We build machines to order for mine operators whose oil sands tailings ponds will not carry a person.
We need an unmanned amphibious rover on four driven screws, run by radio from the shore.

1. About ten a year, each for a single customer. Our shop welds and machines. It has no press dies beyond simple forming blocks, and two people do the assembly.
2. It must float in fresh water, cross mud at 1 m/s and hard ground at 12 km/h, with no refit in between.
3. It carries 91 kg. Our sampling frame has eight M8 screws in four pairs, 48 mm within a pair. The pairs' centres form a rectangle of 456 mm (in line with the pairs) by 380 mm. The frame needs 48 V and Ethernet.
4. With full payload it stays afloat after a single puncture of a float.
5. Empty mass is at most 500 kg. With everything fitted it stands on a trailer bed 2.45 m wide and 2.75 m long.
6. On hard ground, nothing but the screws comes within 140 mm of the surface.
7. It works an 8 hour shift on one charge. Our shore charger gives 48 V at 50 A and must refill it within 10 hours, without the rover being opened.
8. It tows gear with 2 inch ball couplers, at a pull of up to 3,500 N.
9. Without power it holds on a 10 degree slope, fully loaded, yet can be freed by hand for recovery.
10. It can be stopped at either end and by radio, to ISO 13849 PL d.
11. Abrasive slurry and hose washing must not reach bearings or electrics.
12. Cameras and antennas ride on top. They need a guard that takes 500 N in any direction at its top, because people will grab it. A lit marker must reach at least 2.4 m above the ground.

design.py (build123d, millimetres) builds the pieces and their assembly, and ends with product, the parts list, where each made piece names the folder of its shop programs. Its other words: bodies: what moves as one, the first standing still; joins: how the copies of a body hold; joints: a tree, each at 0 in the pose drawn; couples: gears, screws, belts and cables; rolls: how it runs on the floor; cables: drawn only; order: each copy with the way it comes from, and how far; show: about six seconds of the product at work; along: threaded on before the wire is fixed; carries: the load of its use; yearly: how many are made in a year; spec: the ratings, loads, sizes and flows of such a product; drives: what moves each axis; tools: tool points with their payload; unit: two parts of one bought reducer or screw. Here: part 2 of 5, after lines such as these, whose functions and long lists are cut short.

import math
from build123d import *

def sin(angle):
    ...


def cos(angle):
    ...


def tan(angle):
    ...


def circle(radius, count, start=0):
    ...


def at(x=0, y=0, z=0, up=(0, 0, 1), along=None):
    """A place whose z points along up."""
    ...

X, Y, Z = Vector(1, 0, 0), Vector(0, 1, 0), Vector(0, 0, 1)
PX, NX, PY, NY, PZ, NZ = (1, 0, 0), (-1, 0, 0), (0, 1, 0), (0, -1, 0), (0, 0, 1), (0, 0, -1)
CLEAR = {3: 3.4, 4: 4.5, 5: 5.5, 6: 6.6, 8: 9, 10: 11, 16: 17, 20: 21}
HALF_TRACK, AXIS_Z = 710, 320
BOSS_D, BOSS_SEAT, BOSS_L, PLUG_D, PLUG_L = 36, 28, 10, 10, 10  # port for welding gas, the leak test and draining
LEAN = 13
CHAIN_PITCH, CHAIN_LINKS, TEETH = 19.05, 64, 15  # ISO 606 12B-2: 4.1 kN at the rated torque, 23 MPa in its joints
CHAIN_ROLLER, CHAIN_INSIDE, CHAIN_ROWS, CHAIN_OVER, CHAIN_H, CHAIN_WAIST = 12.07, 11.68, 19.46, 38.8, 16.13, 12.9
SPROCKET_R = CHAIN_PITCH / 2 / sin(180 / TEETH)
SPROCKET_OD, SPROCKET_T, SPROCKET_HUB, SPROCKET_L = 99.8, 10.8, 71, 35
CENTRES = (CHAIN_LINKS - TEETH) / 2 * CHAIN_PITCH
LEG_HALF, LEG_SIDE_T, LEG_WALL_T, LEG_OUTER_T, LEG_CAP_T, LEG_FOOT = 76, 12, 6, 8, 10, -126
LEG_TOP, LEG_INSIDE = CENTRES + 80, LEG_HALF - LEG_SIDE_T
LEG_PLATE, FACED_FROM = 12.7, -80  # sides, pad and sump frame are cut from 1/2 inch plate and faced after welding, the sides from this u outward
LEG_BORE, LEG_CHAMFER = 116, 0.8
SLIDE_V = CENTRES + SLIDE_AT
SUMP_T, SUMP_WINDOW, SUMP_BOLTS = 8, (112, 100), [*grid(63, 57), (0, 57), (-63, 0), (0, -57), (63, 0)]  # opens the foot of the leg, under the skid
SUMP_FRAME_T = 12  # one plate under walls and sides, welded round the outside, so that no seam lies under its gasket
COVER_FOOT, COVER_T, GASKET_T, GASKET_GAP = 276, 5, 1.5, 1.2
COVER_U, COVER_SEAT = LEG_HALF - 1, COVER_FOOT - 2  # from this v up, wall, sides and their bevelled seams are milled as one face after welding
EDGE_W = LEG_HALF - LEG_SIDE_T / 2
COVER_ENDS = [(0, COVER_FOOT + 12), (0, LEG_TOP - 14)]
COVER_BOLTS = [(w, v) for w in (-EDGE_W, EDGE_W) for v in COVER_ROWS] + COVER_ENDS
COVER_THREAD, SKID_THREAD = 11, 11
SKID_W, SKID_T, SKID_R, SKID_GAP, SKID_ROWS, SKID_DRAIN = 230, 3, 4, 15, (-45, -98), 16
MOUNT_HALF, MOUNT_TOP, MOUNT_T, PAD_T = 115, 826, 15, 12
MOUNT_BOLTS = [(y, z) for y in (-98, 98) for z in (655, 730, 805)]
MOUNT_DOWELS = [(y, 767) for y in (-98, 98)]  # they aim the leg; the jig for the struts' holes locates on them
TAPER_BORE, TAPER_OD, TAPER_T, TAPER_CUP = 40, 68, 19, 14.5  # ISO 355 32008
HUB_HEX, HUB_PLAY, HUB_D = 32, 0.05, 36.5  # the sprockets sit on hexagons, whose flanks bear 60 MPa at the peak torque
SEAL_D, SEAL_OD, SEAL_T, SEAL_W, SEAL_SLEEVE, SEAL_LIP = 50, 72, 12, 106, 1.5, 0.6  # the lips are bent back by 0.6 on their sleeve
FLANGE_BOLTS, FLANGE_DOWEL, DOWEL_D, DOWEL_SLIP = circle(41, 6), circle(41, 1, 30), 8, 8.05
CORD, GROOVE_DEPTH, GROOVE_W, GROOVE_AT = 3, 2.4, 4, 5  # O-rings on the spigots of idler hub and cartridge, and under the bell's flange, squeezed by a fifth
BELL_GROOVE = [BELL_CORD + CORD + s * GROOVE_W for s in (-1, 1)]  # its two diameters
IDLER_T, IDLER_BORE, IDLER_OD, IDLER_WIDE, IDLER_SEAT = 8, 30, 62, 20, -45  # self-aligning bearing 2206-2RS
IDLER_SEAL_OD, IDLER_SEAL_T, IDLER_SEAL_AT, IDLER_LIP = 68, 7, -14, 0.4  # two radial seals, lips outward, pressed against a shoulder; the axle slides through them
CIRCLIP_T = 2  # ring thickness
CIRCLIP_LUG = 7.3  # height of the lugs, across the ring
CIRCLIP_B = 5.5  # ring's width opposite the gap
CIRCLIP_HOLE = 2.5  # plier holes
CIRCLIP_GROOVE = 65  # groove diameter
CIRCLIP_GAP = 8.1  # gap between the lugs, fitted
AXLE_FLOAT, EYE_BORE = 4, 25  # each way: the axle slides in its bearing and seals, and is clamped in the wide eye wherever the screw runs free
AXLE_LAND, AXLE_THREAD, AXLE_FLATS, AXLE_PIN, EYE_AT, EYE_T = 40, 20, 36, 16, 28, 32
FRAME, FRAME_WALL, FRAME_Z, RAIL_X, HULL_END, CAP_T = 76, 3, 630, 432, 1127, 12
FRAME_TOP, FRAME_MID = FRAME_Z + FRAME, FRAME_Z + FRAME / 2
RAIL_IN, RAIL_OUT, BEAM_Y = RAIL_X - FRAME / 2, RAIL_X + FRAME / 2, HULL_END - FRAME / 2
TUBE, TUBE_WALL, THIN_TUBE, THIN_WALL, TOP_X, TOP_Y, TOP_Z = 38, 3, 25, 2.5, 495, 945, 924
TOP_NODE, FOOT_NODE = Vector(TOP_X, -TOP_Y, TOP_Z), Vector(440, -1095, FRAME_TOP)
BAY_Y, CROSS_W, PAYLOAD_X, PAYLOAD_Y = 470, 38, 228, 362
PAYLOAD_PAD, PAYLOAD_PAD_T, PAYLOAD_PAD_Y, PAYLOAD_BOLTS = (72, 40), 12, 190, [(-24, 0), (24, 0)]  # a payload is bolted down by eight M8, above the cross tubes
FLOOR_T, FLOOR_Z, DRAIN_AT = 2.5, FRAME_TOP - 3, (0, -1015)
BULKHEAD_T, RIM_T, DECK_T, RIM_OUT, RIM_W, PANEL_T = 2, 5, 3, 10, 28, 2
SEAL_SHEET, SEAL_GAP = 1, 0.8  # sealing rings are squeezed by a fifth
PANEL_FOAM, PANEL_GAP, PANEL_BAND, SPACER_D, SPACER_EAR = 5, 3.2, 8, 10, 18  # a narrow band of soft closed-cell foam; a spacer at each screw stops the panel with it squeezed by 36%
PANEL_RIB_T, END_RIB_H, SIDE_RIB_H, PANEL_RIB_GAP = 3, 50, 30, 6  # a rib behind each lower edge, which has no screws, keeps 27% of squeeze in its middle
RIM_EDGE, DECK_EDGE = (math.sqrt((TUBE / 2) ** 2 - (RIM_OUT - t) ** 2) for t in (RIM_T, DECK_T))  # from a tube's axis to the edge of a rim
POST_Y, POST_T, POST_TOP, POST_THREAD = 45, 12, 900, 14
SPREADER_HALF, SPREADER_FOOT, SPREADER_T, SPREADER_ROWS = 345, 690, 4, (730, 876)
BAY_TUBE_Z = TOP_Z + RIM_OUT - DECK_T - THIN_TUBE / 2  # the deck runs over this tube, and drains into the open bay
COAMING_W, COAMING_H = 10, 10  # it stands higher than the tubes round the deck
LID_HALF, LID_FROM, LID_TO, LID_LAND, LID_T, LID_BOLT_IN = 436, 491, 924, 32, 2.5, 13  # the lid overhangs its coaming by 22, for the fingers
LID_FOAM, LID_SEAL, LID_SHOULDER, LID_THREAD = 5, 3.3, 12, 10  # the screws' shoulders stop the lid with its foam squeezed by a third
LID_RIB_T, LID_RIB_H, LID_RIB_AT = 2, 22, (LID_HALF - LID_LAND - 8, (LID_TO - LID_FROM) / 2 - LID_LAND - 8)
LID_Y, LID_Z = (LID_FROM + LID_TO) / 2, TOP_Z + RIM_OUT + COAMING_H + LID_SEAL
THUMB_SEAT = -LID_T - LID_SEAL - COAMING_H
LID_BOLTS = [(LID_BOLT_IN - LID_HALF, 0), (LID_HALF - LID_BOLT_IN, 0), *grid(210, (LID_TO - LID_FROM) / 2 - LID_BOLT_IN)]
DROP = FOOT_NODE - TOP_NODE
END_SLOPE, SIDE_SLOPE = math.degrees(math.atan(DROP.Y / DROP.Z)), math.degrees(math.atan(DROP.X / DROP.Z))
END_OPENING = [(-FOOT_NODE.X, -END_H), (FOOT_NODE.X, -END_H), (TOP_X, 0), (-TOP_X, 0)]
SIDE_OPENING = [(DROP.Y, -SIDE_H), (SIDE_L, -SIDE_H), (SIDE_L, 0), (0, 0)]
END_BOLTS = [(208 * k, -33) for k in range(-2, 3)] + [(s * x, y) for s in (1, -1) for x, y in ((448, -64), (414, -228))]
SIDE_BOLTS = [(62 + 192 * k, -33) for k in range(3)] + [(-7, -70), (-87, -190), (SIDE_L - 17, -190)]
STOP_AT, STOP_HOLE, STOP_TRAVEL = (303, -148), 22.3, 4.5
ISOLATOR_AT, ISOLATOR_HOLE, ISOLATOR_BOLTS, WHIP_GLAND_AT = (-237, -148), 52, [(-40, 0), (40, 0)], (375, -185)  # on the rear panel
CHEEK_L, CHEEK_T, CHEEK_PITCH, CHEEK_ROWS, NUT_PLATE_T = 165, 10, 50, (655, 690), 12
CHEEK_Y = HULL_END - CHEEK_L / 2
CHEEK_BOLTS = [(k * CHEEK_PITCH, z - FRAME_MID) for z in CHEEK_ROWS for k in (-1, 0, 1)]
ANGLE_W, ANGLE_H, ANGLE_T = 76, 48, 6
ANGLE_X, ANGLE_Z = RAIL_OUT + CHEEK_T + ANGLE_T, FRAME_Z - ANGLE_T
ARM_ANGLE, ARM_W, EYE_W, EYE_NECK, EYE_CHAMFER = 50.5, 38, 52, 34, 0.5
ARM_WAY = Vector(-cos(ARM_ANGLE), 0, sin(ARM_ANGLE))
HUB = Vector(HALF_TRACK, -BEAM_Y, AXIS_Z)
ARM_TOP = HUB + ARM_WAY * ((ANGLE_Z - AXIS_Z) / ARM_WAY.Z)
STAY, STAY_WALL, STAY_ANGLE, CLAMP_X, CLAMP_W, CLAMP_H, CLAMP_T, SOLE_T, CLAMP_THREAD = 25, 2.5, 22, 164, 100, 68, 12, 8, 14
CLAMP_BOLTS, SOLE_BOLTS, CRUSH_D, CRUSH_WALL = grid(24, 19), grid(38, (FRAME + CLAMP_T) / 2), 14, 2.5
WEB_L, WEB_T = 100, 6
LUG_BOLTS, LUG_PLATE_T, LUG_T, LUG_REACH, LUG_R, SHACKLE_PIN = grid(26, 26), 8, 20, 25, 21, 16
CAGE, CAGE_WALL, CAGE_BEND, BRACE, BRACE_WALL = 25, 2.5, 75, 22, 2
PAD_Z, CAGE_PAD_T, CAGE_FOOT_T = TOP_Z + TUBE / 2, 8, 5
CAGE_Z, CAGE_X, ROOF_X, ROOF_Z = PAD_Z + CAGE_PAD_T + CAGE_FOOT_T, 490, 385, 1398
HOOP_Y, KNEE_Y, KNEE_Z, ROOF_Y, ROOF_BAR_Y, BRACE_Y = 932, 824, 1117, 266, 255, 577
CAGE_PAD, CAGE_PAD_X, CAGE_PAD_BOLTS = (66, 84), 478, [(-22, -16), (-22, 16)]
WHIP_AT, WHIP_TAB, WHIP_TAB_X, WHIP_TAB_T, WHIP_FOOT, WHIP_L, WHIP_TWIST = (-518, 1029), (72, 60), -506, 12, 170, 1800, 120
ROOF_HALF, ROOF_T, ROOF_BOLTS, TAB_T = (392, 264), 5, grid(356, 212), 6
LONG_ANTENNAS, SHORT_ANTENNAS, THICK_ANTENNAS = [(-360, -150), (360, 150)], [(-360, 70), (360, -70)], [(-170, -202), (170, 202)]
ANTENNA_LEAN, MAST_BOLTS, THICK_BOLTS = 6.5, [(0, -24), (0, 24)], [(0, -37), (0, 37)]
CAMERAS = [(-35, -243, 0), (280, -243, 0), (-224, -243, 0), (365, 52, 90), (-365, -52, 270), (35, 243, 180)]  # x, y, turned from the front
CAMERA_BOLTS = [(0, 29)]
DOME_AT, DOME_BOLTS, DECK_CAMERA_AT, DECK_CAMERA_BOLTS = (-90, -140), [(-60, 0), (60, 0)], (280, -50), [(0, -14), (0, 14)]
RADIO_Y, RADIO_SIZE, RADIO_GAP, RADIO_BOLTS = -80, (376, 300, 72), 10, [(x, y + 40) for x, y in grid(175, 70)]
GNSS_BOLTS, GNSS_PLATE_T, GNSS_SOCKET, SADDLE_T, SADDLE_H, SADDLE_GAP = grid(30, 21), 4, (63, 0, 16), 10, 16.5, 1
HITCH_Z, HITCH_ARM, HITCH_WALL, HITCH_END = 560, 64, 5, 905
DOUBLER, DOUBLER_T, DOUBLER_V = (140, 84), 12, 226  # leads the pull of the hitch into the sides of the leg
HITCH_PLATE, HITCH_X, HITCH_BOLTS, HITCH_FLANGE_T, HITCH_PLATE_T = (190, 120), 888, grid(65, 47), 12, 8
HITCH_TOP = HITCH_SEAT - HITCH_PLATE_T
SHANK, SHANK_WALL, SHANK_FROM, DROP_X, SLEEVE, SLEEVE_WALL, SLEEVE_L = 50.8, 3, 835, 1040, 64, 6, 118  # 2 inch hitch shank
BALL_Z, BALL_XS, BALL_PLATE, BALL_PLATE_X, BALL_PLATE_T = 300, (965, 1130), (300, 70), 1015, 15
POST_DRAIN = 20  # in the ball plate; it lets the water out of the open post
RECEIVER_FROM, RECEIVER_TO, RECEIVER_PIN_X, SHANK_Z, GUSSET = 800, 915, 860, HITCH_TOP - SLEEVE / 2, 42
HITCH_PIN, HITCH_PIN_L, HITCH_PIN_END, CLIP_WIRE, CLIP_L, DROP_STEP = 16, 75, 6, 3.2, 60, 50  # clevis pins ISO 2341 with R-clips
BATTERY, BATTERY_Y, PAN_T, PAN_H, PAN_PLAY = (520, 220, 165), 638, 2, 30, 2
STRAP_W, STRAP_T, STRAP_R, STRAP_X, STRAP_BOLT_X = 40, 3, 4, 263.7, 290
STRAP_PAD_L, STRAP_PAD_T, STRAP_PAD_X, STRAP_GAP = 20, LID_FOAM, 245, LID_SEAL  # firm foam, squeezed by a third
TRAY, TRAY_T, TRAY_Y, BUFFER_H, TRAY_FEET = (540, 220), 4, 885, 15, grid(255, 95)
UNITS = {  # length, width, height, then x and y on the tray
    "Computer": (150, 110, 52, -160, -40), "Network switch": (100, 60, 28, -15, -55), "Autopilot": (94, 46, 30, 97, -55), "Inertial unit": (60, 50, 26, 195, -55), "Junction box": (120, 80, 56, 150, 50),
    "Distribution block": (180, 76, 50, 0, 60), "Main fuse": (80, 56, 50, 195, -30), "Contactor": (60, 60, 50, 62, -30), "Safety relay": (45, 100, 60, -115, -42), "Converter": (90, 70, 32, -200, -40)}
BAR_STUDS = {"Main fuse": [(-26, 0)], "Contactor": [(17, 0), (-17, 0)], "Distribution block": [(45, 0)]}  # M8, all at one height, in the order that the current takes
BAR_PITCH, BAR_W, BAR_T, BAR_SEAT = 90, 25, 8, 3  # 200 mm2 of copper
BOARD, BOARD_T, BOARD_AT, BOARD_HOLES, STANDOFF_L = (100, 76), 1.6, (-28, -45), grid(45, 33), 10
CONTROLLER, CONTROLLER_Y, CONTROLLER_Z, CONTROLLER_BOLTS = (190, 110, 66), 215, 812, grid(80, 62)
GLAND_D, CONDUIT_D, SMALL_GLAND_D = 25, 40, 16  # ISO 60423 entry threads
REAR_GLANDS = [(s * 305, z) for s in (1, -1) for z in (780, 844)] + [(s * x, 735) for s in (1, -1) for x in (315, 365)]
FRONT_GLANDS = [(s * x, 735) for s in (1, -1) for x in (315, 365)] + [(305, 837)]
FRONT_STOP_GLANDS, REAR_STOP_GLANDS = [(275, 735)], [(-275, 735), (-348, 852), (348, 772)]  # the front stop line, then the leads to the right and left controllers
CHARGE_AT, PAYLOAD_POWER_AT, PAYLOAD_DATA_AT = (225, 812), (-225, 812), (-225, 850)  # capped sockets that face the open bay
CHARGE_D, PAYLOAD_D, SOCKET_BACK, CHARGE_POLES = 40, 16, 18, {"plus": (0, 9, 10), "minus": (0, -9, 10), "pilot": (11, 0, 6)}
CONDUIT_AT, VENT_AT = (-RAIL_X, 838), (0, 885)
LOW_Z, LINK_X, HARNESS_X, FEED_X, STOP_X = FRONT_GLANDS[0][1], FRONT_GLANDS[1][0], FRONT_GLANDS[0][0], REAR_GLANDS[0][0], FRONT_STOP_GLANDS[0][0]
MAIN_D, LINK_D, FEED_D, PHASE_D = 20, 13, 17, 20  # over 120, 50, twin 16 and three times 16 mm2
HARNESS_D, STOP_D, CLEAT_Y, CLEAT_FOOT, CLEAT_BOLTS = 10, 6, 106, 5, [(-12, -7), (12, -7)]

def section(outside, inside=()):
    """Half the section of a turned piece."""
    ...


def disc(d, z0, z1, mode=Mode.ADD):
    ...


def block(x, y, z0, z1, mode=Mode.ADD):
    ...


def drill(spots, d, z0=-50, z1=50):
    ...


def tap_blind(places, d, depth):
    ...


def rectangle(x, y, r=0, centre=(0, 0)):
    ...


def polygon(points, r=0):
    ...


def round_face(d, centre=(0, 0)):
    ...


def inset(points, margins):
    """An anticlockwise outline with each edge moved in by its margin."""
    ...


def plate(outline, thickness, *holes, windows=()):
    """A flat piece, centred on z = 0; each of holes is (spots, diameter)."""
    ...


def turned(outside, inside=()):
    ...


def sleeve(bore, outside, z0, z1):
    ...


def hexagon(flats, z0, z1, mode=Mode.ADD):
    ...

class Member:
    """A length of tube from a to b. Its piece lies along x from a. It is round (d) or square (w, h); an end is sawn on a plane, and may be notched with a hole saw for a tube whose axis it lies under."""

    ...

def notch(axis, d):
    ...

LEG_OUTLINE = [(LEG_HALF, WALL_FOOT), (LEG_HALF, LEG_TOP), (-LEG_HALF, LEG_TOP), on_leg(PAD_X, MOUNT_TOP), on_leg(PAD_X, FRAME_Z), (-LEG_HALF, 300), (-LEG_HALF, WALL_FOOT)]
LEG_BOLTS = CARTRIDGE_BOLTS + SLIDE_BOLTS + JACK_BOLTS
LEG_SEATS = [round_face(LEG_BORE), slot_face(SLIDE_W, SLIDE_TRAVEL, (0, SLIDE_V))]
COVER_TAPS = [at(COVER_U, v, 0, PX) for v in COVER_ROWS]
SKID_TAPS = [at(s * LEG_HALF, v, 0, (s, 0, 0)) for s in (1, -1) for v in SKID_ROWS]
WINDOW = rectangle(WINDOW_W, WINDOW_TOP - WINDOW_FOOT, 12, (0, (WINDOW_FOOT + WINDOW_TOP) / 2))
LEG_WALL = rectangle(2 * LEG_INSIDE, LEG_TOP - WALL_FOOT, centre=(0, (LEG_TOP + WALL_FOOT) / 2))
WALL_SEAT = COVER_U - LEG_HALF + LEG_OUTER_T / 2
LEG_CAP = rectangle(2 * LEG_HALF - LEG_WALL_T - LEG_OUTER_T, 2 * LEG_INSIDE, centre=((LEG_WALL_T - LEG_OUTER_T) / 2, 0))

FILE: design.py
COVER = rectangle(2 * LEG_HALF + 2, LEG_TOP - COVER_FOOT, 6, (0, (LEG_TOP + COVER_FOOT) / 2))
SUMP, SUMP_OPENING = rectangle(2 * LEG_HALF, 2 * LEG_HALF, 6), rectangle(*SUMP_WINDOW, 12)


def cover_seat(place):
    """The place lies on the seat, with z outward and y up the leg."""
    with Locations(place * Pos(0, (COVER_SEAT + LEG_TOP) / 2)):
        block(2 * LEG_HALF, LEG_TOP - COVER_SEAT, 0, LEG_HALF - COVER_U, Mode.SUBTRACT)


def make_leg_side():
    """Its outer face looks toward +z."""
    face = LEG_SIDE_T / 2
    with BuildPart() as side:
        extrude(Pos(0, 0, -face) * polygon(LEG_OUTLINE), LEG_PLATE, dir=PZ)
        with Locations((FACED_FROM + LEG_HALF + 5, CENTRES / 2)):
            block(2 * LEG_HALF + 10, 2 * CENTRES, face, LEG_PLATE, Mode.SUBTRACT)
        for seat in LEG_SEATS:
            extrude(seat, LEG_PLATE, both=True, mode=Mode.SUBTRACT)
        chamfer([edge for wire in side.faces().filter_by(Plane.XY).sort_by(Axis.Z)[1].inner_wires() for edge in wire.edges()], LEG_CHAMFER)
        with Locations((0, SLIDE_V)):
            add(sleeve(*BELL_GROOVE, face - GROOVE_DEPTH, face), mode=Mode.SUBTRACT)
        cover_seat(at(COVER_U, up=PX, along=NZ))
        drill(LEG_BOLTS, 8)
        tap_blind(COVER_TAPS, 5, COVER_THREAD)
        tap_blind(SKID_TAPS, 6, SKID_THREAD)
    return side.part


def make_mirrored_leg_side():
    return mirror(make_leg_side(), Plane.YZ)


def make_leg_outer_wall():
    with BuildPart() as wall:
        add(plate(LEG_WALL, LEG_OUTER_T, (COVER_ENDS, 5), windows=[WINDOW]))
        cover_seat(Pos(0, 0, WALL_SEAT))
    return wall.part


def make_leg_inner_wall():
    return plate(LEG_WALL, LEG_WALL_T)


def make_leg_cap():
    """It takes the breather."""
    return plate(LEG_CAP, LEG_CAP_T, ([(0, 0)], PLUG_D))


def make_sump_frame():
    return plate(rectangle(2 * LEG_HALF, 2 * LEG_HALF), SUMP_FRAME_T, (SUMP_BOLTS, 5), windows=[SUMP_OPENING])


def make_sump_gasket():
    return plate(SUMP, GASKET_T, (SUMP_BOLTS, CLEAR[5]), windows=[SUMP_OPENING])


def make_sump_cover():  # it takes the drain plug
    return plate(SUMP, SUMP_T, (SUMP_BOLTS, CLEAR[5]), ([(0, 0)], PLUG_D))


def make_leg_pad():
    return plate(rectangle(2 * MOUNT_HALF, MOUNT_TOP - FRAME_Z, 6, (0, (MOUNT_TOP + FRAME_Z) / 2)), PAD_T, (MOUNT_BOLTS, CLEAR[10]), (MOUNT_DOWELS, DOWEL_SLIP), windows=[rectangle(90, 140, 20, (0, MOUNT_BOLTS[1][1]))])


def make_leg_cover():
    return plate(COVER, COVER_T, (COVER_BOLTS, CLEAR[5]))


def make_cover_gasket():
    return plate(COVER, GASKET_T, (COVER_BOLTS, CLEAR[5]), windows=[WINDOW])


def both_sides(*half):
    return [(-x, y) for x, y in half[::-1]] + list(half)


def folded(line, thickness, radius, width):
    """A strip that is bent along a line of its mid-plane in XY."""
    with BuildPart() as strip:
        with BuildSketch():
            middle = [Vector(p) for p in line]
            ways = [Z.cross((b - a).normalized()) for a, b in zip(middle, middle[1:])]
            mitres = [ways[0], *((a + b) / (1 + a.dot(b)) for a, b in zip(ways, ways[1:])), ways[-1]]
            face = polygon([p + m * thickness / 2 for p, m in zip(middle, mitres)][::-1] + [p - m * thickness / 2 for p, m in zip(middle, mitres)])
            for k in range(1, len(middle) - 1):
                turn = math.copysign(1, ways[k - 1].cross(ways[k]).Z)
                for side, r in ((turn, radius), (-turn, radius + thickness)):
                    face = face.fillet_2d(r, [face.vertices().sort_by_distance(middle[k] + mitres[k] * side * thickness / 2)[0]])
            add(face)
        extrude(amount=width / 2, both=True)
    return strip.part


SKID_LINE = both_sides((LEG_HALF + SKID_T / 2, LEG_FOOT - SKID_GAP - SKID_T / 2), (LEG_HALF + SKID_T / 2, 0))


def make_skid():
    with BuildPart() as skid:
        add(folded(SKID_LINE, SKID_T, SKID_R, SKID_W))
        drill([at(0, row, w, PX) for row in SKID_ROWS for w in (-EDGE_W, EDGE_W)], CLEAR[6], -100, 100)
        drill([at(0, LEG_FOOT, 0, PY)], SKID_DRAIN)  # the key reaches the drain plug
    return skid.part


# Hull

RAIL_END = HULL_END - CAP_T
CORNER_WAY = DROP.normalized()
MITRE = (CORNER_WAY - Y).normalized()
REAR_CORNER_WAY, PAST_NODE = Vector(CORNER_WAY.X, -CORNER_WAY.Y, CORNER_WAY.Z), 11
LOWER_RAIL = Member((RAIL_X, -RAIL_END, FRAME_MID), (RAIL_X, RAIL_END, FRAME_MID), (FRAME, FRAME), FRAME_WALL, r=FRAME_WALL)
END_BEAM = Member((-RAIL_IN, -BEAM_Y, FRAME_MID), (RAIL_IN, -BEAM_Y, FRAME_MID), (FRAME, FRAME), FRAME_WALL, r=FRAME_WALL)
CROSS_BEAM = Member((-RAIL_IN, -BAY_Y, FRAME_MID), (RAIL_IN, -BAY_Y, FRAME_MID), (CROSS_W, FRAME), FRAME_WALL, r=FRAME_WALL)
TOP_RAIL = Member(TOP_NODE, (TOP_X, TOP_Y, TOP_Z), TUBE, TUBE_WALL, MITRE, REAR_CORNER_WAY + Y)
CORNER_TUBE = Member(TOP_NODE, FOOT_NODE, TUBE, TUBE_WALL, MITRE, Z)
END_TUBE = Member((-TOP_X, -TOP_Y, TOP_Z), TOP_NODE, TUBE, TUBE_WALL, *([(Y, TUBE, PAST_NODE), ((s * CORNER_WAY.X, CORNER_WAY.Y, CORNER_WAY.Z), TUBE, PAST_NODE)] for s in (-1, 1)))
CROSS_TUBE = Member((-TOP_X, 0, TOP_Z), (TOP_X, 0, TOP_Z), TUBE, TUBE_WALL, notch(Y, TUBE), notch(Y, TUBE))
BAY_TUBE = Member((-TOP_X, -BAY_Y, BAY_TUBE_Z), (TOP_X, -BAY_Y, BAY_TUBE_Z), THIN_TUBE, THIN_WALL, notch(Y, TUBE), notch(Y, TUBE), under=TOP_Z - BAY_TUBE_Z)
PAYLOAD_RAIL = Member((0, -PAYLOAD_Y, TOP_Z), (0, PAYLOAD_Y, TOP_Z), THIN_TUBE, THIN_WALL, notch(X, TUBE), notch(X, TUBE))
RAIL_HOLES = [at(RAIL_END + s * CHEEK_Y + y, -FRAME / 2, z, NY) for s in (1, -1) for y, z in CHEEK_BOLTS], CLEAR[8], 2 * FRAME_WALL
CLAMP_Z = FRAME_Z + CLAMP_H / 2 + 2
BEAM_HOLES = [at(RAIL_IN + s * CLAMP_X + x, -FRAME / 2, CLAMP_Z - FRAME_MID + z, NY) for s in (1, -1) for x, z in CLAMP_BOLTS], CRUSH_D + 0.5, FRAME + 6
BEAM_SLEEVE = Member((0, 0, 0), (FRAME, 0, 0), CRUSH_D, CRUSH_WALL)


def make_lower_rail():
    return LOWER_RAIL.make(RAIL_HOLES)


def make_end_beam():
    return END_BEAM.make(BEAM_HOLES)


def make_beam_sleeve():  # keeps a clamp bolt from crushing the beam
    return BEAM_SLEEVE.make()


def make_cross_beam():
    return CROSS_BEAM.make()


def make_top_rail():
    return TOP_RAIL.make()


def make_right_corner_tube():
    return CORNER_TUBE.make()


def make_left_corner_tube():
    return mirror(CORNER_TUBE.make(), Plane.XZ)


def make_end_tube():
    return END_TUBE.make()


def make_cross_tube():
    return CROSS_TUBE.make()


def make_bay_tube():
    return BAY_TUBE.make()


def make_payload_rail():
    return PAYLOAD_RAIL.make()


def make_payload_pad():
    return plate(rectangle(*PAYLOAD_PAD, 6), PAYLOAD_PAD_T, (PAYLOAD_BOLTS, 8))


def make_rail_cap():
    return plate(rectangle(FRAME, FRAME, FRAME_WALL), CAP_T, (LUG_BOLTS, 8))


def make_nut_plate():
    return plate(rectangle(CHEEK_L - 2 * CAP_T - 6, FRAME - 10, 3), NUT_PLATE_T, (CHEEK_BOLTS, 8))


def make_leg_mount():
    top = TOP_Z - math.sqrt((TUBE / 2) ** 2 - (TOP_X - RAIL_OUT - MOUNT_T) ** 2)
    outline = [(-MOUNT_HALF, FRAME_Z), (MOUNT_HALF, FRAME_Z), (MOUNT_HALF, MOUNT_TOP), (70, top), (-70, top), (-MOUNT_HALF, MOUNT_TOP)]
    return plate(polygon(outline, 3), MOUNT_T, (MOUNT_BOLTS, 10), (MOUNT_DOWELS, DOWEL_D), windows=[rectangle(50, 160, 20, (0, 805))])


POST_TAPS = [at(RAIL_IN, z, 0, NX) for z in SPREADER_ROWS]


def make_post():
    with BuildPart() as post:
        add(plate(rectangle(FRAME, POST_TOP - FRAME_TOP, centre=(RAIL_X, (POST_TOP + FRAME_TOP) / 2)), POST_T, windows=[rectangle(40, 110, 18, (RAIL_X, sum(SPREADER_ROWS) / 2))]))
        tap_blind(POST_TAPS, 6, POST_THREAD)
    return post.part


CLINCH_HOLE, CLINCH_SPOTS = 8.7, [(s * STRAP_BOLT_X, -BATTERY_Y) for s in (1, -1)]  # for closed self-clinching nuts M6


def make_bay_floor():
    near, far = BAY_Y + CROSS_W / 2, HULL_END - FRAME
    return plate(rectangle(2 * RAIL_IN, far - near, centre=(0, -(near + far) / 2)), FLOOR_T, ([(x, y - TRAY_Y) for x, y in TRAY_FEET], CLEAR[6]), (CLINCH_SPOTS, CLINCH_HOLE), ([DRAIN_AT], BOSS_SEAT))


def bulkhead(*holes):
    top = BAY_TUBE_Z - THIN_TUBE / 2
    low, high = (FOOT_NODE.X + (z - FRAME_TOP) * tan(SIDE_SLOPE) + (RIM_OUT - RIM_T) / cos(SIDE_SLOPE) for z in (FRAME_TOP, top))
    rails = [round_face(TUBE, (s * TOP_X, TOP_Z)) for s in (1, -1)]
    return plate(polygon([(-low, FRAME_TOP), (low, FRAME_TOP), (high, top), (-high, top)]), BULKHEAD_T, ([VENT_AT], BOSS_SEAT), *holes, windows=rails)


def make_front_bulkhead():
    return bulkhead((FRONT_GLANDS, GLAND_D + 0.3), ([CONDUIT_AT], CONDUIT_D + 0.3), (FRONT_STOP_GLANDS, SMALL_GLAND_D + 0.3), ([PAYLOAD_DATA_AT], PAYLOAD_D + 0.3))


def make_rear_bulkhead():
    return bulkhead((REAR_GLANDS, GLAND_D + 0.3), (REAR_STOP_GLANDS, SMALL_GLAND_D + 0.3), ([CHARGE_AT], CHARGE_D + 0.3), ([PAYLOAD_POWER_AT], PAYLOAD_D + 0.3))


END_RIM = inset(END_OPENING, [(RIM_T - RIM_OUT) * tan(END_SLOPE), RIM_EDGE, RIM_EDGE, RIM_EDGE])
SIDE_RIM = inset(SIDE_OPENING, [RIM_OUT * tan(SIDE_SLOPE), 0, RIM_EDGE, RIM_EDGE])
END_WINDOW, SIDE_WINDOW = (polygon(inset(rim, [RIM_W] * 4), 10) for rim in (END_RIM, SIDE_RIM))
END_PANEL, SIDE_PANEL = polygon(inset(END_OPENING, [0, *[TUBE / 2 + 3] * 3]), 5), polygon(inset(SIDE_OPENING, [7, 0, TUBE / 2 + 3, TUBE / 2 + 3]), 5)
END_SILL, SIDE_SILL = (inset(rim, [RIM_W + PANEL_RIB_GAP, RIM_W + PANEL_RIB_GAP, 0, RIM_W + PANEL_RIB_GAP + lean])[:2] for rim, lean in ((END_RIM, 0), (SIDE_RIM, 6)))  # the ends of the ribs


def make_end_rim():
    return plate(polygon(END_RIM), RIM_T, (END_BOLTS, 5), windows=[END_WINDOW])


def make_side_rim():
    return plate(polygon(SIDE_RIM), RIM_T, (SIDE_BOLTS, 5), windows=[SIDE_WINDOW])


def panel_gasket(rim, window, bolts):
    """It sticks to the rim, and its ears hold the spacers."""
    with BuildSketch(mode=Mode.PRIVATE) as band:
        add(polygon(inset(rim, [RIM_W - PANEL_BAND] * 4), 10 + PANEL_BAND))
        for spot in map(Vector, bolts):
            root = window.outer_wire().closest_points(spot)[0]
            SlotCenterPoint((root + spot) / 2, spot, SPACER_EAR)
    return plate(band.face(), PANEL_FOAM, (bolts, SPACER_D), windows=[window])


def make_end_gasket():
    return panel_gasket(END_RIM, END_WINDOW, END_BOLTS)


def make_side_gasket():
    return panel_gasket(SIDE_RIM, SIDE_WINDOW, SIDE_BOLTS)


def panel_rib(sill, high):
    """It stands on y = 0, and tapers toward its ends."""
    (a, _), (b, _) = sill
    return plate(polygon([(a, 0), (b, 0), (b, 12), (b - 3 * high, high), (a + 3 * high, high), (a, 12)]), PANEL_RIB_T)


def make_end_panel_rib():
    return panel_rib(END_SILL, END_RIB_H)


def make_side_panel_rib():
    return panel_rib(SIDE_SILL, SIDE_RIB_H)


def make_front_panel():
    return plate(END_PANEL, PANEL_T, (END_BOLTS, CLEAR[5]), ([STOP_AT], STOP_HOLE))

def make_rear_panel():
    return plate(END_PANEL, PANEL_T, (END_BOLTS + [(ISOLATOR_AT[0] + x, ISOLATOR_AT[1] + y) for x, y in ISOLATOR_BOLTS], CLEAR[5]), ([STOP_AT], STOP_HOLE), ([ISOLATOR_AT], ISOLATOR_HOLE), ([WHIP_GLAND_AT], SMALL_GLAND_D + 0.3))


def make_side_panel():
    return plate(SIDE_PANEL, PANEL_T, (SIDE_BOLTS, CLEAR[5]))


LID = rectangle(2 * LID_HALF, LID_TO - LID_FROM, 12)
HATCH, COAMING = (rectangle(2 * (LID_HALF - LID_LAND + w), LID_TO - LID_FROM - 2 * (LID_LAND - w), 12 + w) for w in (0, COAMING_W))


def make_deck_rim():
    near, far = BAY_Y, TOP_Y - DECK_EDGE
    return plate(rectangle(2 * (TOP_X - DECK_EDGE), far - near, centre=(0, LID_Y - (near + far) / 2)), DECK_T, (LID_BOLTS, CLINCH_HOLE), windows=[HATCH])


def make_coaming():
    return plate(COAMING, COAMING_H, windows=[HATCH])


def make_lid_gasket():
    return plate(COAMING, LID_FOAM, windows=[HATCH])


def make_lid():
    return plate(LID, LID_T, (LID_BOLTS, LID_SHOULDER + 1))


def make_lid_rib():  # the ribs keep the lid down on its foam between the screws
    return plate(rectangle(2 * LID_RIB_AT[0] + LID_RIB_T, LID_RIB_H), LID_RIB_T)


def make_lid_cross_rib():
    return plate(rectangle(2 * LID_RIB_AT[1] - LID_RIB_T, LID_RIB_H), LID_RIB_T)


def make_cage_pad():
    return plate(rectangle(*CAGE_PAD, 6), CAGE_PAD_T, (CAGE_PAD_BOLTS, 6))


WHIP_TAP = [(WHIP_AT[0] - WHIP_TAB_X, 0)]


def make_whip_tab():
    return plate(rectangle(*WHIP_TAB, 6), WHIP_TAB_T, (WHIP_TAP, 12))


# Struts and tow lugs

STAY_TOP = Vector(CLAMP_X + 6, -BEAM_Y, FRAME_Z - SOLE_T)
STAY_WAY, ARM_UNDER = Vector(cos(STAY_ANGLE), 0, -sin(STAY_ANGLE)), Vector(-sin(ARM_ANGLE), 0, -cos(ARM_ANGLE))
STRUT_ARM = Member(HUB + ARM_WAY * EYE_NECK, ARM_TOP, (EYE_T, ARM_W), 0, None, Z)
STRUT_STAY = Member(STAY_TOP, STAY_TOP + STAY_WAY * (((HUB - STAY_TOP).dot(ARM_UNDER) + ARM_W / 2) / STAY_WAY.dot(ARM_UNDER)), (STAY, STAY), STAY_WALL, Z, ARM_UNDER, r=STAY_WALL)
ANGLE_HOLES = [at(0, CHEEK_ROWS[0] - ANGLE_Z, y, NX) for y, _ in CHEEK_BOLTS[:3]]
CLAMP_TAPS = [at(x, FRAME_Z - CLAMP_Z, 0, NY) for x, _ in SOLE_BOLTS[:2]]


def make_strut_arm():
    return STRUT_ARM.make()


def make_strut_stay():
    return STRUT_STAY.make()


EYE_OUTLINE = rectangle(EYE_NECK + EYE_W / 2, EYE_W, 6, ((EYE_NECK - EYE_W / 2) / 2, 0))  # x points up the arm


def make_strut_eye():
    with BuildPart() as eye:
        extrude(EYE_OUTLINE, EYE_T / 2, both=True)
        Hole(EYE_BORE / 2)
        chamfer(eye.edges(Select.LAST).filter_by(GeomType.CIRCLE), EYE_CHAMFER)
    return eye.part


def make_strut_web():
    return plate(polygon([(0, 0), (WEB_L, 0), (WEB_L, 10), (10, WEB_L), (0, WEB_L)]), WEB_T)


def make_corner_angle():
    with BuildPart() as angle:
        extrude(polygon([(0, 0), (ANGLE_W, 0), (ANGLE_W, ANGLE_T), (ANGLE_T, ANGLE_T), (ANGLE_T, ANGLE_H), (0, ANGLE_H)]), CHEEK_L / 2, both=True)
        drill(ANGLE_HOLES, CLEAR[8], -ANGLE_T, 0)
    return angle.part


def make_corner_cheek():
    return plate(rectangle(CHEEK_L, FRAME, 3), CHEEK_T, (CHEEK_BOLTS, CLEAR[8]))


def make_stay_sole():
    return plate(rectangle(CLAMP_W, FRAME + 2 * CLAMP_T + 8, 4), SOLE_T, (SOLE_BOLTS, CLEAR[6]))


def clamp(d):
    with BuildPart() as cheek:
        add(plate(rectangle(CLAMP_W, CLAMP_H, 3, (0, FRAME_Z + CLAMP_H / 2 - CLAMP_Z)), CLAMP_T, (CLAMP_BOLTS, d)))
        tap_blind(CLAMP_TAPS, 6, CLAMP_THREAD)
    return cheek.part


def make_outer_clamp():
    return clamp(CLEAR[8])


def make_inner_clamp():
    return clamp(8)


def make_lug_plate():
    return plate(rectangle(FRAME, FRAME, 6), LUG_PLATE_T, (LUG_BOLTS, CLEAR[8]))


def make_tow_lug():
    with BuildPart() as lug:
        with BuildSketch():
            Circle(LUG_R)
            Polygon((0, LUG_R), (-LUG_REACH, LUG_R + 8), (-LUG_REACH, -LUG_R - 8), (0, -LUG_R), align=None)
            Circle(SHACKLE_PIN / 2 + 0.5, mode=Mode.SUBTRACT)
        extrude(amount=LUG_T / 2, both=True)
    return lug.part


# Cage


def on_hoop(y, z):
    return Vector(CAGE_X + (ROOF_X - CAGE_X) * (z - CAGE_Z) / (ROOF_Z - CAGE_Z), y, z)


HOOP_FOOT, KNEE, EAVE = on_hoop(-HOOP_Y, CAGE_Z), on_hoop(-KNEE_Y, KNEE_Z), on_hoop(-ROOF_Y, ROOF_Z)
SHIN_WAY, RAFTER_WAY = (KNEE - HOOP_FOOT).normalized(), (EAVE - KNEE).normalized()
HOOP_PLANE = Plane(on_hoop(0, CAGE_Z), x_dir=PY, z_dir=Y.cross(RAFTER_WAY))
HOOP_OVER = 14  # the ends are bent this much longer and milled flat
HOOP_HALF = [HOOP_PLANE.to_local_coords(p) for p in (HOOP_FOOT - SHIN_WAY * HOOP_OVER, KNEE, EAVE)]
HOOP_POINTS = [(p.X, p.Y) for p in HOOP_HALF] + [(-p.X, p.Y) for p in HOOP_HALF[::-1]]
HOOP_LINE = Wire(FilletPolyline(*HOOP_POINTS, radius=CAGE_BEND).edges())
HOOP_UP = HOOP_PLANE.to_local_coords(HOOP_PLANE.origin + Z)


def crossbar(near):
    """Between the hoops, in the bend that lies nearest to that point."""
    line = HOOP_PLANE.location * HOOP_LINE
    point = line.closest_points(Vertex(*near))[0]
    way = line.tangent_at(point)
    return Member((-point.X, point.Y, point.Z), point, CAGE, CAGE_WALL, notch((-way.X, way.Y, way.Z), CAGE + 0.7), notch(way, CAGE + 0.7))


KNEE_BAR, ROOF_BAR = crossbar(KNEE), crossbar(on_hoop(-ROOF_BAR_Y, ROOF_Z))
KNEE_BRACE = Member(on_hoop(-BRACE_Y - 19, CAGE_Z), KNEE + RAFTER_WAY * 28, BRACE, BRACE_WALL, Z, notch(RAFTER_WAY, CAGE))
ROOF_BRACE = Member(on_hoop(-BRACE_Y + 22, CAGE_Z), EAVE - RAFTER_WAY * 20, BRACE, BRACE_WALL, Z, notch(RAFTER_WAY, CAGE))


def make_hoop():
    with BuildPart() as hoop:
        with BuildSketch(Plane(HOOP_LINE @ 0, z_dir=HOOP_LINE % 0)):
            Circle(CAGE / 2)
            Circle(CAGE / 2 - CAGE_WALL, mode=Mode.SUBTRACT)
        sweep(path=HOOP_LINE)
        split(bisect_by=Plane((0, 0, 0), z_dir=HOOP_UP))
    return hoop.part


def make_knee_bar():
    return KNEE_BAR.make()


def make_roof_bar():
    return ROOF_BAR.make()


def make_right_knee_brace():
    return KNEE_BRACE.make()


def make_left_knee_brace():
    return mirror(KNEE_BRACE.make(), Plane.XZ)


def make_right_roof_brace():
    return ROOF_BRACE.make()


def make_left_roof_brace():
    return mirror(ROOF_BRACE.make(), Plane.XZ)


def make_cage_foot():
    return plate(rectangle(*CAGE_PAD, 6), CAGE_FOOT_T, (CAGE_PAD_BOLTS, CLEAR[6]))


def make_roof_tab():
    reach = ROOF_X - ROOF_BOLTS[0][0] - math.sqrt((CAGE / 2) ** 2 - (CAGE / 2 - TAB_T) ** 2)
    return plate(rectangle(reach + 12, 30, 2, ((reach - 12) / 2, 0)), TAB_T, ([(0, 0)], 6))


def around(centres, spots):
    """Spots about each centre (x, y) or (x, y, turn)."""
    return [tuple((Pos(x, y) * Rot(0, 0, sum(turn)) * Pos(*spot)).position)[:2] for x, y, *turn in centres for spot in spots]


ROOF_TAPS = around(LONG_ANTENNAS + SHORT_ANTENNAS, MAST_BOLTS) + around(THICK_ANTENNAS, THICK_BOLTS) + around(CAMERAS, CAMERA_BOLTS) + around([DOME_AT], DOME_BOLTS)
RADIO_SPOTS, DECK_CAMERA_SPOTS = around([(0, RADIO_Y)], RADIO_BOLTS), around([DECK_CAMERA_AT], DECK_CAMERA_BOLTS)


def make_roof_plate():
    windows = [rectangle(110, 380, 20, (-262, 0)), rectangle(110, 200, 20, (262, 95)), rectangle(110, 90, 20, (262, -145)), rectangle(300, 130, 20, (-20, 110)), rectangle(140, 160, 20, (70, -100))]
    return plate(rectangle(2 * ROOF_HALF[0], 2 * ROOF_HALF[1], 15), ROOF_T, (ROOF_BOLTS + RADIO_SPOTS, CLEAR[6]), (DECK_CAMERA_SPOTS, CLEAR[5]), (ROOF_TAPS, 5), windows=windows)


def make_antenna_plate():
    return plate(round_face(98), GNSS_PLATE_T, (GNSS_BOLTS, CLEAR[5]))


SADDLE_HOLES = [at(y, SADDLE_H, 0, PY) for y in (GNSS_BOLTS[0][1], GNSS_BOLTS[2][1])]


def make_saddle():
    """Half of a split clamp on the crossbar."""
    with BuildPart() as saddle:
        with BuildSketch():
            add(rectangle(58, SADDLE_H - SADDLE_GAP / 2, 2, (0, (SADDLE_H + SADDLE_GAP / 2) / 2)))
            Circle(CAGE / 2, mode=Mode.SUBTRACT)
        extrude(amount=SADDLE_T / 2, both=True)
        drill(SADDLE_HOLES, CLEAR[5], -SADDLE_H, 0)
    return saddle.part


# Hitch

HITCH_ROOT = HALF_TRACK + (LEG_HALF + DOUBLER_T) / cos(LEAN) - (HITCH_Z - AXIS_Z) * tan(LEAN)
HITCH_BEAM = Member((HITCH_ROOT, 0, HITCH_Z), (HITCH_END, 0, HITCH_Z), (HITCH_ARM, HITCH_ARM), HITCH_WALL, (cos(LEAN), 0, sin(LEAN)), r=HITCH_WALL)
HITCH_RECEIVER = Member((RECEIVER_FROM, 0, SHANK_Z), (RECEIVER_TO, 0, SHANK_Z), (SLEEVE, SLEEVE), SLEEVE_WALL, r=SLEEVE_WALL)
HITCH_SHANK = Member((SHANK_FROM, 0, SHANK_Z), (DROP_X - SLEEVE / 2, 0, SHANK_Z), (SHANK, SHANK), SHANK_WALL, r=2 * SHANK_WALL)
HITCH_SLEEVE = Member((DROP_X, 0, HITCH_TOP), (DROP_X, 0, HITCH_TOP - SLEEVE_L), (SLEEVE, SLEEVE), SLEEVE_WALL, up=PY, r=SLEEVE_WALL)
HITCH_POST = Member((DROP_X, 0, HITCH_TOP), (DROP_X, 0, BALL_Z), (SHANK, SHANK), SHANK_WALL, up=PY, r=2 * SHANK_WALL)
SLEEVE_HOLES = [Pos(HITCH_TOP - SHANK_Z, 0, SLEEVE / 2)], CLEAR[HITCH_PIN], SLEEVE + 6
POST_HOLES = [Pos(HITCH_TOP - SHANK_Z + k * DROP_STEP, 0, SHANK / 2) for k in range(2)], CLEAR[HITCH_PIN], SHANK + 6
RECEIVER_HOLES, SHANK_HOLES = (([at(RECEIVER_PIN_X - start, -size / 2, 0, NY)], CLEAR[HITCH_PIN], size + 6) for start, size in ((RECEIVER_FROM, SLEEVE), (SHANK_FROM, SHANK)))


def make_hitch_doubler():
    return plate(rectangle(*DOUBLER, 6), DOUBLER_T)


def make_hitch_beam():
    return HITCH_BEAM.make()


def make_hitch_flange():
    return plate(rectangle(*HITCH_PLATE, 10), HITCH_FLANGE_T, (HITCH_BOLTS, CLEAR[10]))


def make_hitch_plate():
    return plate(rectangle(*HITCH_PLATE, 10), HITCH_PLATE_T, (HITCH_BOLTS, CLEAR[10]))


def make_hitch_receiver():
    return HITCH_RECEIVER.make(RECEIVER_HOLES)


def make_hitch_shank():
    return HITCH_SHANK.make(SHANK_HOLES)


def make_hitch_sleeve():
    return HITCH_SLEEVE.make(SLEEVE_HOLES)


def make_hitch_gusset():
    return plate(polygon([(0, 0), (-GUSSET, 0), (-GUSSET, -6), (-6, -GUSSET), (0, -GUSSET)]), 5)


def make_hitch_post():
    return HITCH_POST.make(POST_HOLES)


def make_ball_plate():
    return plate(rectangle(*BALL_PLATE, 20), BALL_PLATE_T, ([(x - BALL_PLATE_X, 0) for x in BALL_XS], CLEAR[20]), ([(DROP_X - BALL_PLATE_X, 0)], POST_DRAIN))


# Bays


PAN_HALF = BATTERY[1] / 2 + PAN_PLAY + PAN_T / 2
PAN_LINE = both_sides((PAN_HALF, PAN_T / 2), (PAN_HALF, PAN_H))
STRAP_LINE = both_sides((STRAP_X - STRAP_T / 2, PAN_T + BATTERY[2] + STRAP_GAP + STRAP_T / 2), (STRAP_X - STRAP_T / 2, STRAP_T / 2), (STRAP_BOLT_X + 14, STRAP_T / 2))


def make_battery_pan():
    return folded(PAN_LINE, PAN_T, PAN_T, BATTERY[0])


def make_battery_strap():
    with BuildPart() as strap:
        add(folded(STRAP_LINE, STRAP_T, STRAP_R, STRAP_W))
        drill([at(s * STRAP_BOLT_X, 0, 0, PY) for s in (1, -1)], CLEAR[6], -1, 10)
    return strap.part


def make_strap_pad():
    return plate(rectangle(STRAP_PAD_L, STRAP_W, 3), STRAP_PAD_T)


CONTROL_UNITS, POWER_UNITS = list(UNITS)[:5], list(UNITS)[5:]


def ears(name):
    return [(0, s * (UNITS[name][1] / 2 + 6)) for s in (1, -1)]


def unit_bolts(names):
    return [spot for name in names for spot in around([UNITS[name][3:]], ears(name))]


def make_control_tray():
    return plate(rectangle(*TRAY, 10), TRAY_T, (TRAY_FEET, CLEAR[6]), (unit_bolts(CONTROL_UNITS), 4))


def make_power_tray():
    return plate(rectangle(*TRAY, 10), TRAY_T, (TRAY_FEET, CLEAR[6]), (unit_bolts(POWER_UNITS), 4), (around([BOARD_AT], BOARD_HOLES), 3))


BAR_SPOTS = [spot for name, spots in BAR_STUDS.items() for spot in around([UNITS[name][3:]], spots)]
BAR_Z = UNITS["Contactor"][2] + BAR_SEAT


def make_bus_bar():  # its insulating sleeve and the caps on its nuts are not drawn
    return plate(rectangle(BAR_PITCH + BAR_W, BAR_W, 6), BAR_T, ([(s * BAR_PITCH / 2, 0) for s in (1, -1)], CLEAR[8]))


SPREADER_BOLTS = [(y, z) for y in (-POST_Y, POST_Y) for z in SPREADER_ROWS]
CONTROLLER_SPOTS = around([(s * CONTROLLER_Y, CONTROLLER_Z) for s in (1, -1)], CONTROLLER_BOLTS)
CLEATS = [(s * CLEAT_Y, LOW_Z) for s in (1, -1)]
SPREADER_TAPS = CONTROLLER_SPOTS + around(CLEATS, CLEAT_BOLTS)


def make_heat_spreader():
    return plate(rectangle(2 * SPREADER_HALF, POST_TOP - SPREADER_FOOT, 10, (0, (POST_TOP + SPREADER_FOOT) / 2)), SPREADER_T, (SPREADER_BOLTS, CLEAR[6]), (SPREADER_TAPS, 4))


def make_cable_cleat():
    """It stands out from the heat spreader; the long runs through the open bay are pushed down into its seats."""
    seats = [(RAIL_IN - SPREADER_T - x, d) for x, d in ((LINK_X, LINK_D), (HARNESS_X, HARNESS_D), (STOP_X, STOP_D))]
    outline = both_sides((5, seats[-1][0] + 10), (5, CLEAT_FOOT), (18, CLEAT_FOOT), (18, 0))
    with BuildPart() as cleat:
        extrude(Plane.XZ.offset(-CLEAT_BOLTS[0][1]) * polygon(outline, 2), 13, both=True)
        for z, d in seats:
            drill([at(0, 0, z, PX)], d + 0.4)
            with Locations((0, 10, z)):
                Box(20, 20, 0.8 * d, mode=Mode.SUBTRACT)
        drill(CLEAT_BOLTS, CLEAR[4])
    return cleat.part


def make_safety_board():
    with BuildPart() as board:
        extrude(rectangle(*BOARD), BOARD_T)
        drill(BOARD_HOLES, 3.2)
    return board.part


# Bought: fasteners

FLATS = {6: 10, 8: 13, 10: 16, 12: 18, 16: 24, 20: 30}


def make_screw(form, d, length):
    """form: "cap" ISO 4762, "hex" ISO 4017, "button" ISO 7380, or "pan"."""
    tip = min(0.12 * d, 0.6)
    with BuildPart() as screw:
        revolve(section([(d / 2, -length, tip), (d / 2, 0)]), Axis.Z)
        if form == "hex":
            hexagon(FLATS[d], 0, {6: 4, 8: 5.3, 10: 6.4, 12: 7.5, 16: 10}[d])
        elif form == "cap":
            head, key = {4: (7, 3), 5: (8.5, 4), 6: (10, 5), 8: (13, 6), 10: (16, 8)}[d]
            revolve(section([(head / 2, 0), (head / 2, d, d / 12)]), Axis.Z)
            hexagon(key, 0.45 * d, d, Mode.SUBTRACT)
        else:
            head, high = {3: (5.6, 2.4), 4.2: (8, 3.1), 5: (9.5, 2.75), 6: (10.5, 3.3), 8: (14, 4.4)}[d]
            revolve(section([(head / 2, 0), (head / 2, 0.2 * high), (0.42 * head, 0.65 * high), (0.27 * head, high)]), Axis.Z)
            hexagon(0.6 * d if form == "button" else 0.45 * d, 0.3 * high, high, Mode.SUBTRACT)
    return screw.part


def make_nut(d, high, collar=0):
    with BuildPart() as nut:
        hexagon(FLATS[d], 0, high)
        if collar:
            revolve(section([(0.47 * FLATS[d], high), (0.4 * FLATS[d], collar)]), Axis.Z)
        drill([(0, 0)], d)
    return nut.part


def make_clinch_nut():
    """Its serrated ring swages the sheet into an undercut of the shank; both are drawn as a plain shank"""
    return turned([(CLINCH_HOLE / 2, -0.9), (CLINCH_HOLE / 2, 0), (5.5, 0), (5.5, 4), (3.9, 4), (3.9, 13, 0.8)], [(3, -0.9), (3, 10), (0, 10)])


def make_sealing_washer():
    """Its lip is drawn as one with the steel ring"""
    return sleeve(6.1, 11, 0, SEAL_SHEET)


def make_thumb_screw():
    with BuildPart() as screw:
        revolve(section([(3, THUMB_SEAT - LID_THREAD, 0.6), (3, THUMB_SEAT), (LID_SHOULDER / 2, THUMB_SEAT), (LID_SHOULDER / 2, 0), (12, 0, 0.6), (12, 5, 0.6)]), Axis.Z)
        with PolarLocations(12, 24):
            Box(1, 1, 12, rotation=(0, 0, 45), mode=Mode.SUBTRACT)
        hexagon(5, 1, 5, Mode.SUBTRACT)
    return screw.part


def make_grease_nipple():
    with BuildPart() as nipple:
        revolve(section([(3, -5.5, 0.6), (3, 3), (2.45, 4.4), (2.45, 5.8), (3.25, 6.8), (3.25, 7.9), (1.6, 10.5)]), Axis.Z)
        hexagon(7, 0, 3)
        disc(2.5, -5.5, 3, Mode.SUBTRACT)
    return nipple.part


def make_angled_nipple():
    """Its head points along x."""
    with BuildPart() as nipple:
        revolve(section([(3, -5.5, 0.6), (3, 0)]), Axis.Z)
        extrude(polygon(circle(4.5 / cos(30), 6, 30)), 12.5, dir=PZ)
        add(at(z=8, up=PX) * turned([(3, 0), (3, 4.5), (2.45, 5.9), (2.45, 7.3), (3.25, 8.3), (3.25, 9.4), (1.6, 12)]))
        disc(2.5, -5.5, 8, Mode.SUBTRACT)
    return nipple.part


def make_standoff():
    with BuildPart() as standoff:
        hexagon(5.5, 0, STANDOFF_L)
        disc(3, -6, 0)
        disc(3, 3, STANDOFF_L, Mode.SUBTRACT)
    return standoff.part


def make_plug():
    with BuildPart() as plug:
        disc(PLUG_D, -PLUG_L, 0)
        hexagon(5, -5, 0, Mode.SUBTRACT)
    return plug.part


def make_breather():
    with BuildPart() as breather:
        disc(PLUG_D, -PLUG_L, 0)
        hexagon(17, 0, 4)
        revolve(section([(8, 4), (8, 8, 1.5)]), Axis.Z)
    return breather.part


def make_key(key):
    """Lies in its keyway's floor, x along the shaft."""
    wide, high, long, _ = key
    with BuildPart() as piece:
        with BuildSketch():
            SlotOverall(long, wide)
        extrude(amount=high)
    return piece.part


def make_buffer():
    with BuildPart() as buffer:
        disc(25, 0, BUFFER_H)
        disc(6, 0, 7, Mode.SUBTRACT)
        disc(6, BUFFER_H - 7, BUFFER_H, Mode.SUBTRACT)
    return buffer.part


def make_gland(d):
    with BuildPart() as gland:
        disc(d, -10, SEAL_GAP)
        hexagon(d + 5, SEAL_GAP, 7)
        revolve(section([(d / 2 + 0.5, 7), (d / 2 + 0.5, 13), (d / 2 + 2.5, 13), (d / 2 + 2.5, 24), (d / 2 - 1.5, 30)]), Axis.Z)
        drill([(0, 0)], d - 7.5 - 2 * (d == CONDUIT_D))
    return gland.part


def make_panel_socket(d, poles=()):
    """It is held by a nut behind the bulkhead; its cap screws on to the nose, which is 4 smaller than the thread."""
    with BuildPart() as body:
        disc(d, -SOCKET_BACK + 4 * bool(poles), SEAL_GAP)
        hexagon(d + 5, SEAL_GAP, 6)
        disc(d - 4, 6, 18)
        disc(d - 8, 8, 18, Mode.SUBTRACT)
        for x, y, size in poles:
            socket(at(x, y, 4 - SOCKET_BACK, NZ), size, 4)
    return body.part


def make_socket_cap(d):
    return turned([(d / 2 + 1, 8), (d / 2 + 1, 21, 1)], [(d / 2 - 2, 8), (d / 2 - 2, 18), (0, 18)])


def make_sealing_ring(bore, outside):
    return sleeve(bore, outside, (SEAL_GAP - SEAL_SHEET) / 2, (SEAL_GAP + SEAL_SHEET) / 2)


def make_gland_nut(d):
    with BuildPart() as nut:
        hexagon(d + 7, -BULKHEAD_T - 6, -BULKHEAD_T)
        drill([(0, 0)], d)
    return nut.part


# Bought: bearings, seals and chain drive

TAPER_RACE, TAPER_SLOPE = 28.2, 13.86


def make_taper_cup():
    return turned([(TAPER_OD / 2, 0, 1), (TAPER_OD / 2, TAPER_CUP)], [(TAPER_RACE + 0.04, 0), (TAPER_RACE + 0.04 + TAPER_CUP * tan(TAPER_SLOPE), TAPER_CUP)])


def make_taper_cone():
    """The inner ring, with its rollers as one band"""
    return turned([(23.5, 0), (23.5, 2.5), (TAPER_RACE + 2.5 * tan(TAPER_SLOPE), 2.5), (TAPER_RACE + 14.4 * tan(TAPER_SLOPE), 14.4), (27, 15.6), (27, TAPER_T)], [(TAPER_BORE / 2, 0), (TAPER_BORE / 2, TAPER_T, 1)])


def make_idler_outer_ring():
    return turned([(IDLER_OD / 2, 0, 1), (IDLER_OD / 2, IDLER_WIDE, 1)], [(26, 0), (26, 1), (20.05, 1), (20.05, 2), (26, 2), (27.5, 10), (26, 18), (20.05, 18), (20.05, 19), (26, 19), (26, IDLER_WIDE)])


def make_idler_inner_ring():
    with BuildPart() as ring:
        revolve(section([(20, 0), (20, IDLER_WIDE)], [(IDLER_BORE / 2, 0, 1), (IDLER_BORE / 2, IDLER_WIDE, 1)]), Axis.Z)
        with Locations((0, 0, 6.2), (0, 0, 13.8)):
            Torus(23, 3.6)  # a row of balls
    return ring.part


def make_seal_case(d):
    """The outer half of a cassette seal, 12 high; the bearing lies toward -z. Three lips run on the sleeve and one on its flange."""
    lip, flange = SEAL_SLEEVE - SEAL_LIP, SEAL_T - SEAL_SLEEVE + SEAL_LIP
    shell = [(11, 0), (11, SEAL_T), (9.5, SEAL_T), (9.5, 9), (8, 9), (7.5, flange), (6.5, 9), (4, 9)]
    with BuildPart() as case:
        revolve(Plane.XZ * polygon([(d / 2 + r, z) for r, z in shell + [point for z in (8, 5, 2) for point in ((lip, z), (4, z - 2))]]), Axis.Z)
    return case.part


def make_seal_sleeve(d):
    """The inner half: a hardened running track that grips the shaft, and is changed with the seal."""
    track, flange = d / 2 + SEAL_SLEEVE, SEAL_T - SEAL_SLEEVE
    return turned([(track, 0), (track, flange), (d / 2 + 9, flange), (d / 2 + 9, SEAL_T)], [(d / 2 - 0.04, 0), (d / 2 - 0.04, SEAL_T, 0.5)])


def make_idler_seal():
    """A radial shaft seal with its garter spring; it is open toward +z."""
    r, out, t = AXLE_LAND / 2, IDLER_SEAL_OD / 2, IDLER_SEAL_T
    ring = [(out - 0.8, 0), (out, 0.7), (out, t - 0.7), (out - 0.8, t), (out - 2.6, t), (out - 3, 2)]
    lip = [(r + 2.1, 2), (r + 1.8, 3), (r + 2.1, 4), (r + 2.1, 5.3), (r + 2.5, 5.6), (r + 2.1, 6.6), (r + 1.2, 6.6), (r - IDLER_LIP, 5), (r + 1, 2), (r + 1.5, 0)]
    with BuildPart() as seal:
        with BuildSketch(Plane.XZ):
            Polygon(*ring, *lip, align=None)
            with Locations((r + 2.4, 4.6)):
                Circle(0.5)
        revolve(axis=Axis.Z)
    return seal.part


def make_o_ring(bore):
    with BuildPart() as ring:
        Torus((bore + CORD) / 2, CORD / 2)
    return ring.part


def make_circlip_ring():
    outer = CIRCLIP_GROOVE / 2  # it presses on the groove's floor
    reach, across = outer - CIRCLIP_LUG + CIRCLIP_HOLE, CIRCLIP_GAP / 2 + CIRCLIP_HOLE  # a plier hole from the middle of the ring, and of the gap
    turn = math.asin(across / reach)
    with BuildPart() as ring:
        with BuildSketch() as flat:
            Circle(outer + CIRCLIP_B)
            with Locations((0, -0.2 * CIRCLIP_B)):
                Circle(outer - 0.8 * CIRCLIP_B, mode=Mode.SUBTRACT)  # off centre: the ring thins towards its lugs
            with Locations(Location((0, 0, 0), (0, 0, math.degrees(turn)))):
                with Locations((-CIRCLIP_GAP / 4, -outer)):
                    Rectangle(2 * CIRCLIP_HOLE + CIRCLIP_GAP / 2, 2 * CIRCLIP_LUG)
            mirror(about=Plane.YZ)
            Circle(outer, mode=Mode.INTERSECT)
            Rectangle(CIRCLIP_GAP, 2 * outer, align=(Align.CENTER, Align.MAX), mode=Mode.SUBTRACT)
            fillet(flat.vertices(), 0.2 * CIRCLIP_B)
            with Locations(*[(side * across, -reach * math.cos(turn)) for side in (-1, 1)]):
                Circle(CIRCLIP_HOLE / 2, mode=Mode.SUBTRACT)  # for the pliers
        extrude(amount=CIRCLIP_T)
    return ring.part


def make_sprocket():
    """A tooth gap and a corner of the bore point along x; the toothed face lies on z = 0."""
    seat, tip, hub = 0.505 * CHAIN_ROLLER, SPROCKET_OD / 2, SPROCKET_HUB / 2
    rows = [point for z in (0, CHAIN_ROWS) for point in ((hub, z), (tip - 9, z), (tip, z + 2.4), (tip, z + SPROCKET_T - 2.4), (tip - 9, z + SPROCKET_T), (hub, z + SPROCKET_T))]
    with BuildPart() as sprocket:
        revolve(section([*rows[1:], (hub, SPROCKET_L, 1)]), Axis.Z)
        with BuildSketch(mode=Mode.PRIVATE) as gap:
            with BuildLine():
                side = (SPROCKET_R - seat * cos(65), seat * sin(65))
                ThreePointArc(side, (SPROCKET_R - seat, 0), (side[0], -side[1]))
                Polyline((side[0], -side[1]), (tip + 1, -9.9), (tip + 1, 9.9), side)
            make_face()
        with BuildSketch():
            with PolarLocations(0, TEETH):
                add(gap.sketch)
        extrude(amount=SPROCKET_L, mode=Mode.SUBTRACT)
        hexagon(HUB_HEX, 0, SPROCKET_L, Mode.SUBTRACT)
    return sprocket.part


def chain_pins():
    run, pins = CENTRES / CHAIN_PITCH, []
    for k in range(CHAIN_LINKS // 2):  # up the outer run and round the upper sprocket
        turn = max(k - run, 0) * 360 / TEETH
        pins.append(Vector(SPROCKET_R * cos(turn), min(k, run) * CHAIN_PITCH + SPROCKET_R * sin(turn)))
    return pins + [Y * CENTRES - pin for pin in pins]


def make_chain():  # its links are drawn as one piece
    pins, edges = chain_pins(), []
    ways = [(b - a).normalized() for a, b in zip(pins, pins[1:] + pins[:1])]
    for side in (-1, 1):  # the outline of the link plates, outside and inside
        edges.append([p for pin, before, way in zip(pins, ways[-1:] + ways, ways) for p in (
            *(pin + (before + way).normalized() * lean + Z.cross(before + way).normalized() * side * CHAIN_H / 2 for lean in (-3, 3)), pin + way * CHAIN_PITCH / 2 + Z.cross(way) * side * CHAIN_WAIST / 2)])
    band = Face(Wire.make_polygon(edges[0]), [Wire.make_polygon(edges[1])])
    with BuildPart() as chain:
        outer, inner = (CHAIN_ROWS + CHAIN_INSIDE) / 2, (CHAIN_ROWS - CHAIN_INSIDE) / 2
        for z0, z1 in ((-CHAIN_OVER / 2, -outer), (-inner, inner), (outer, CHAIN_OVER / 2)):
            extrude(Pos(0, 0, z0) * band, z1 - z0, dir=PZ)
        with Locations(*pins):
            Cylinder(CHAIN_ROLLER / 2, 2 * outer)
    return chain.part
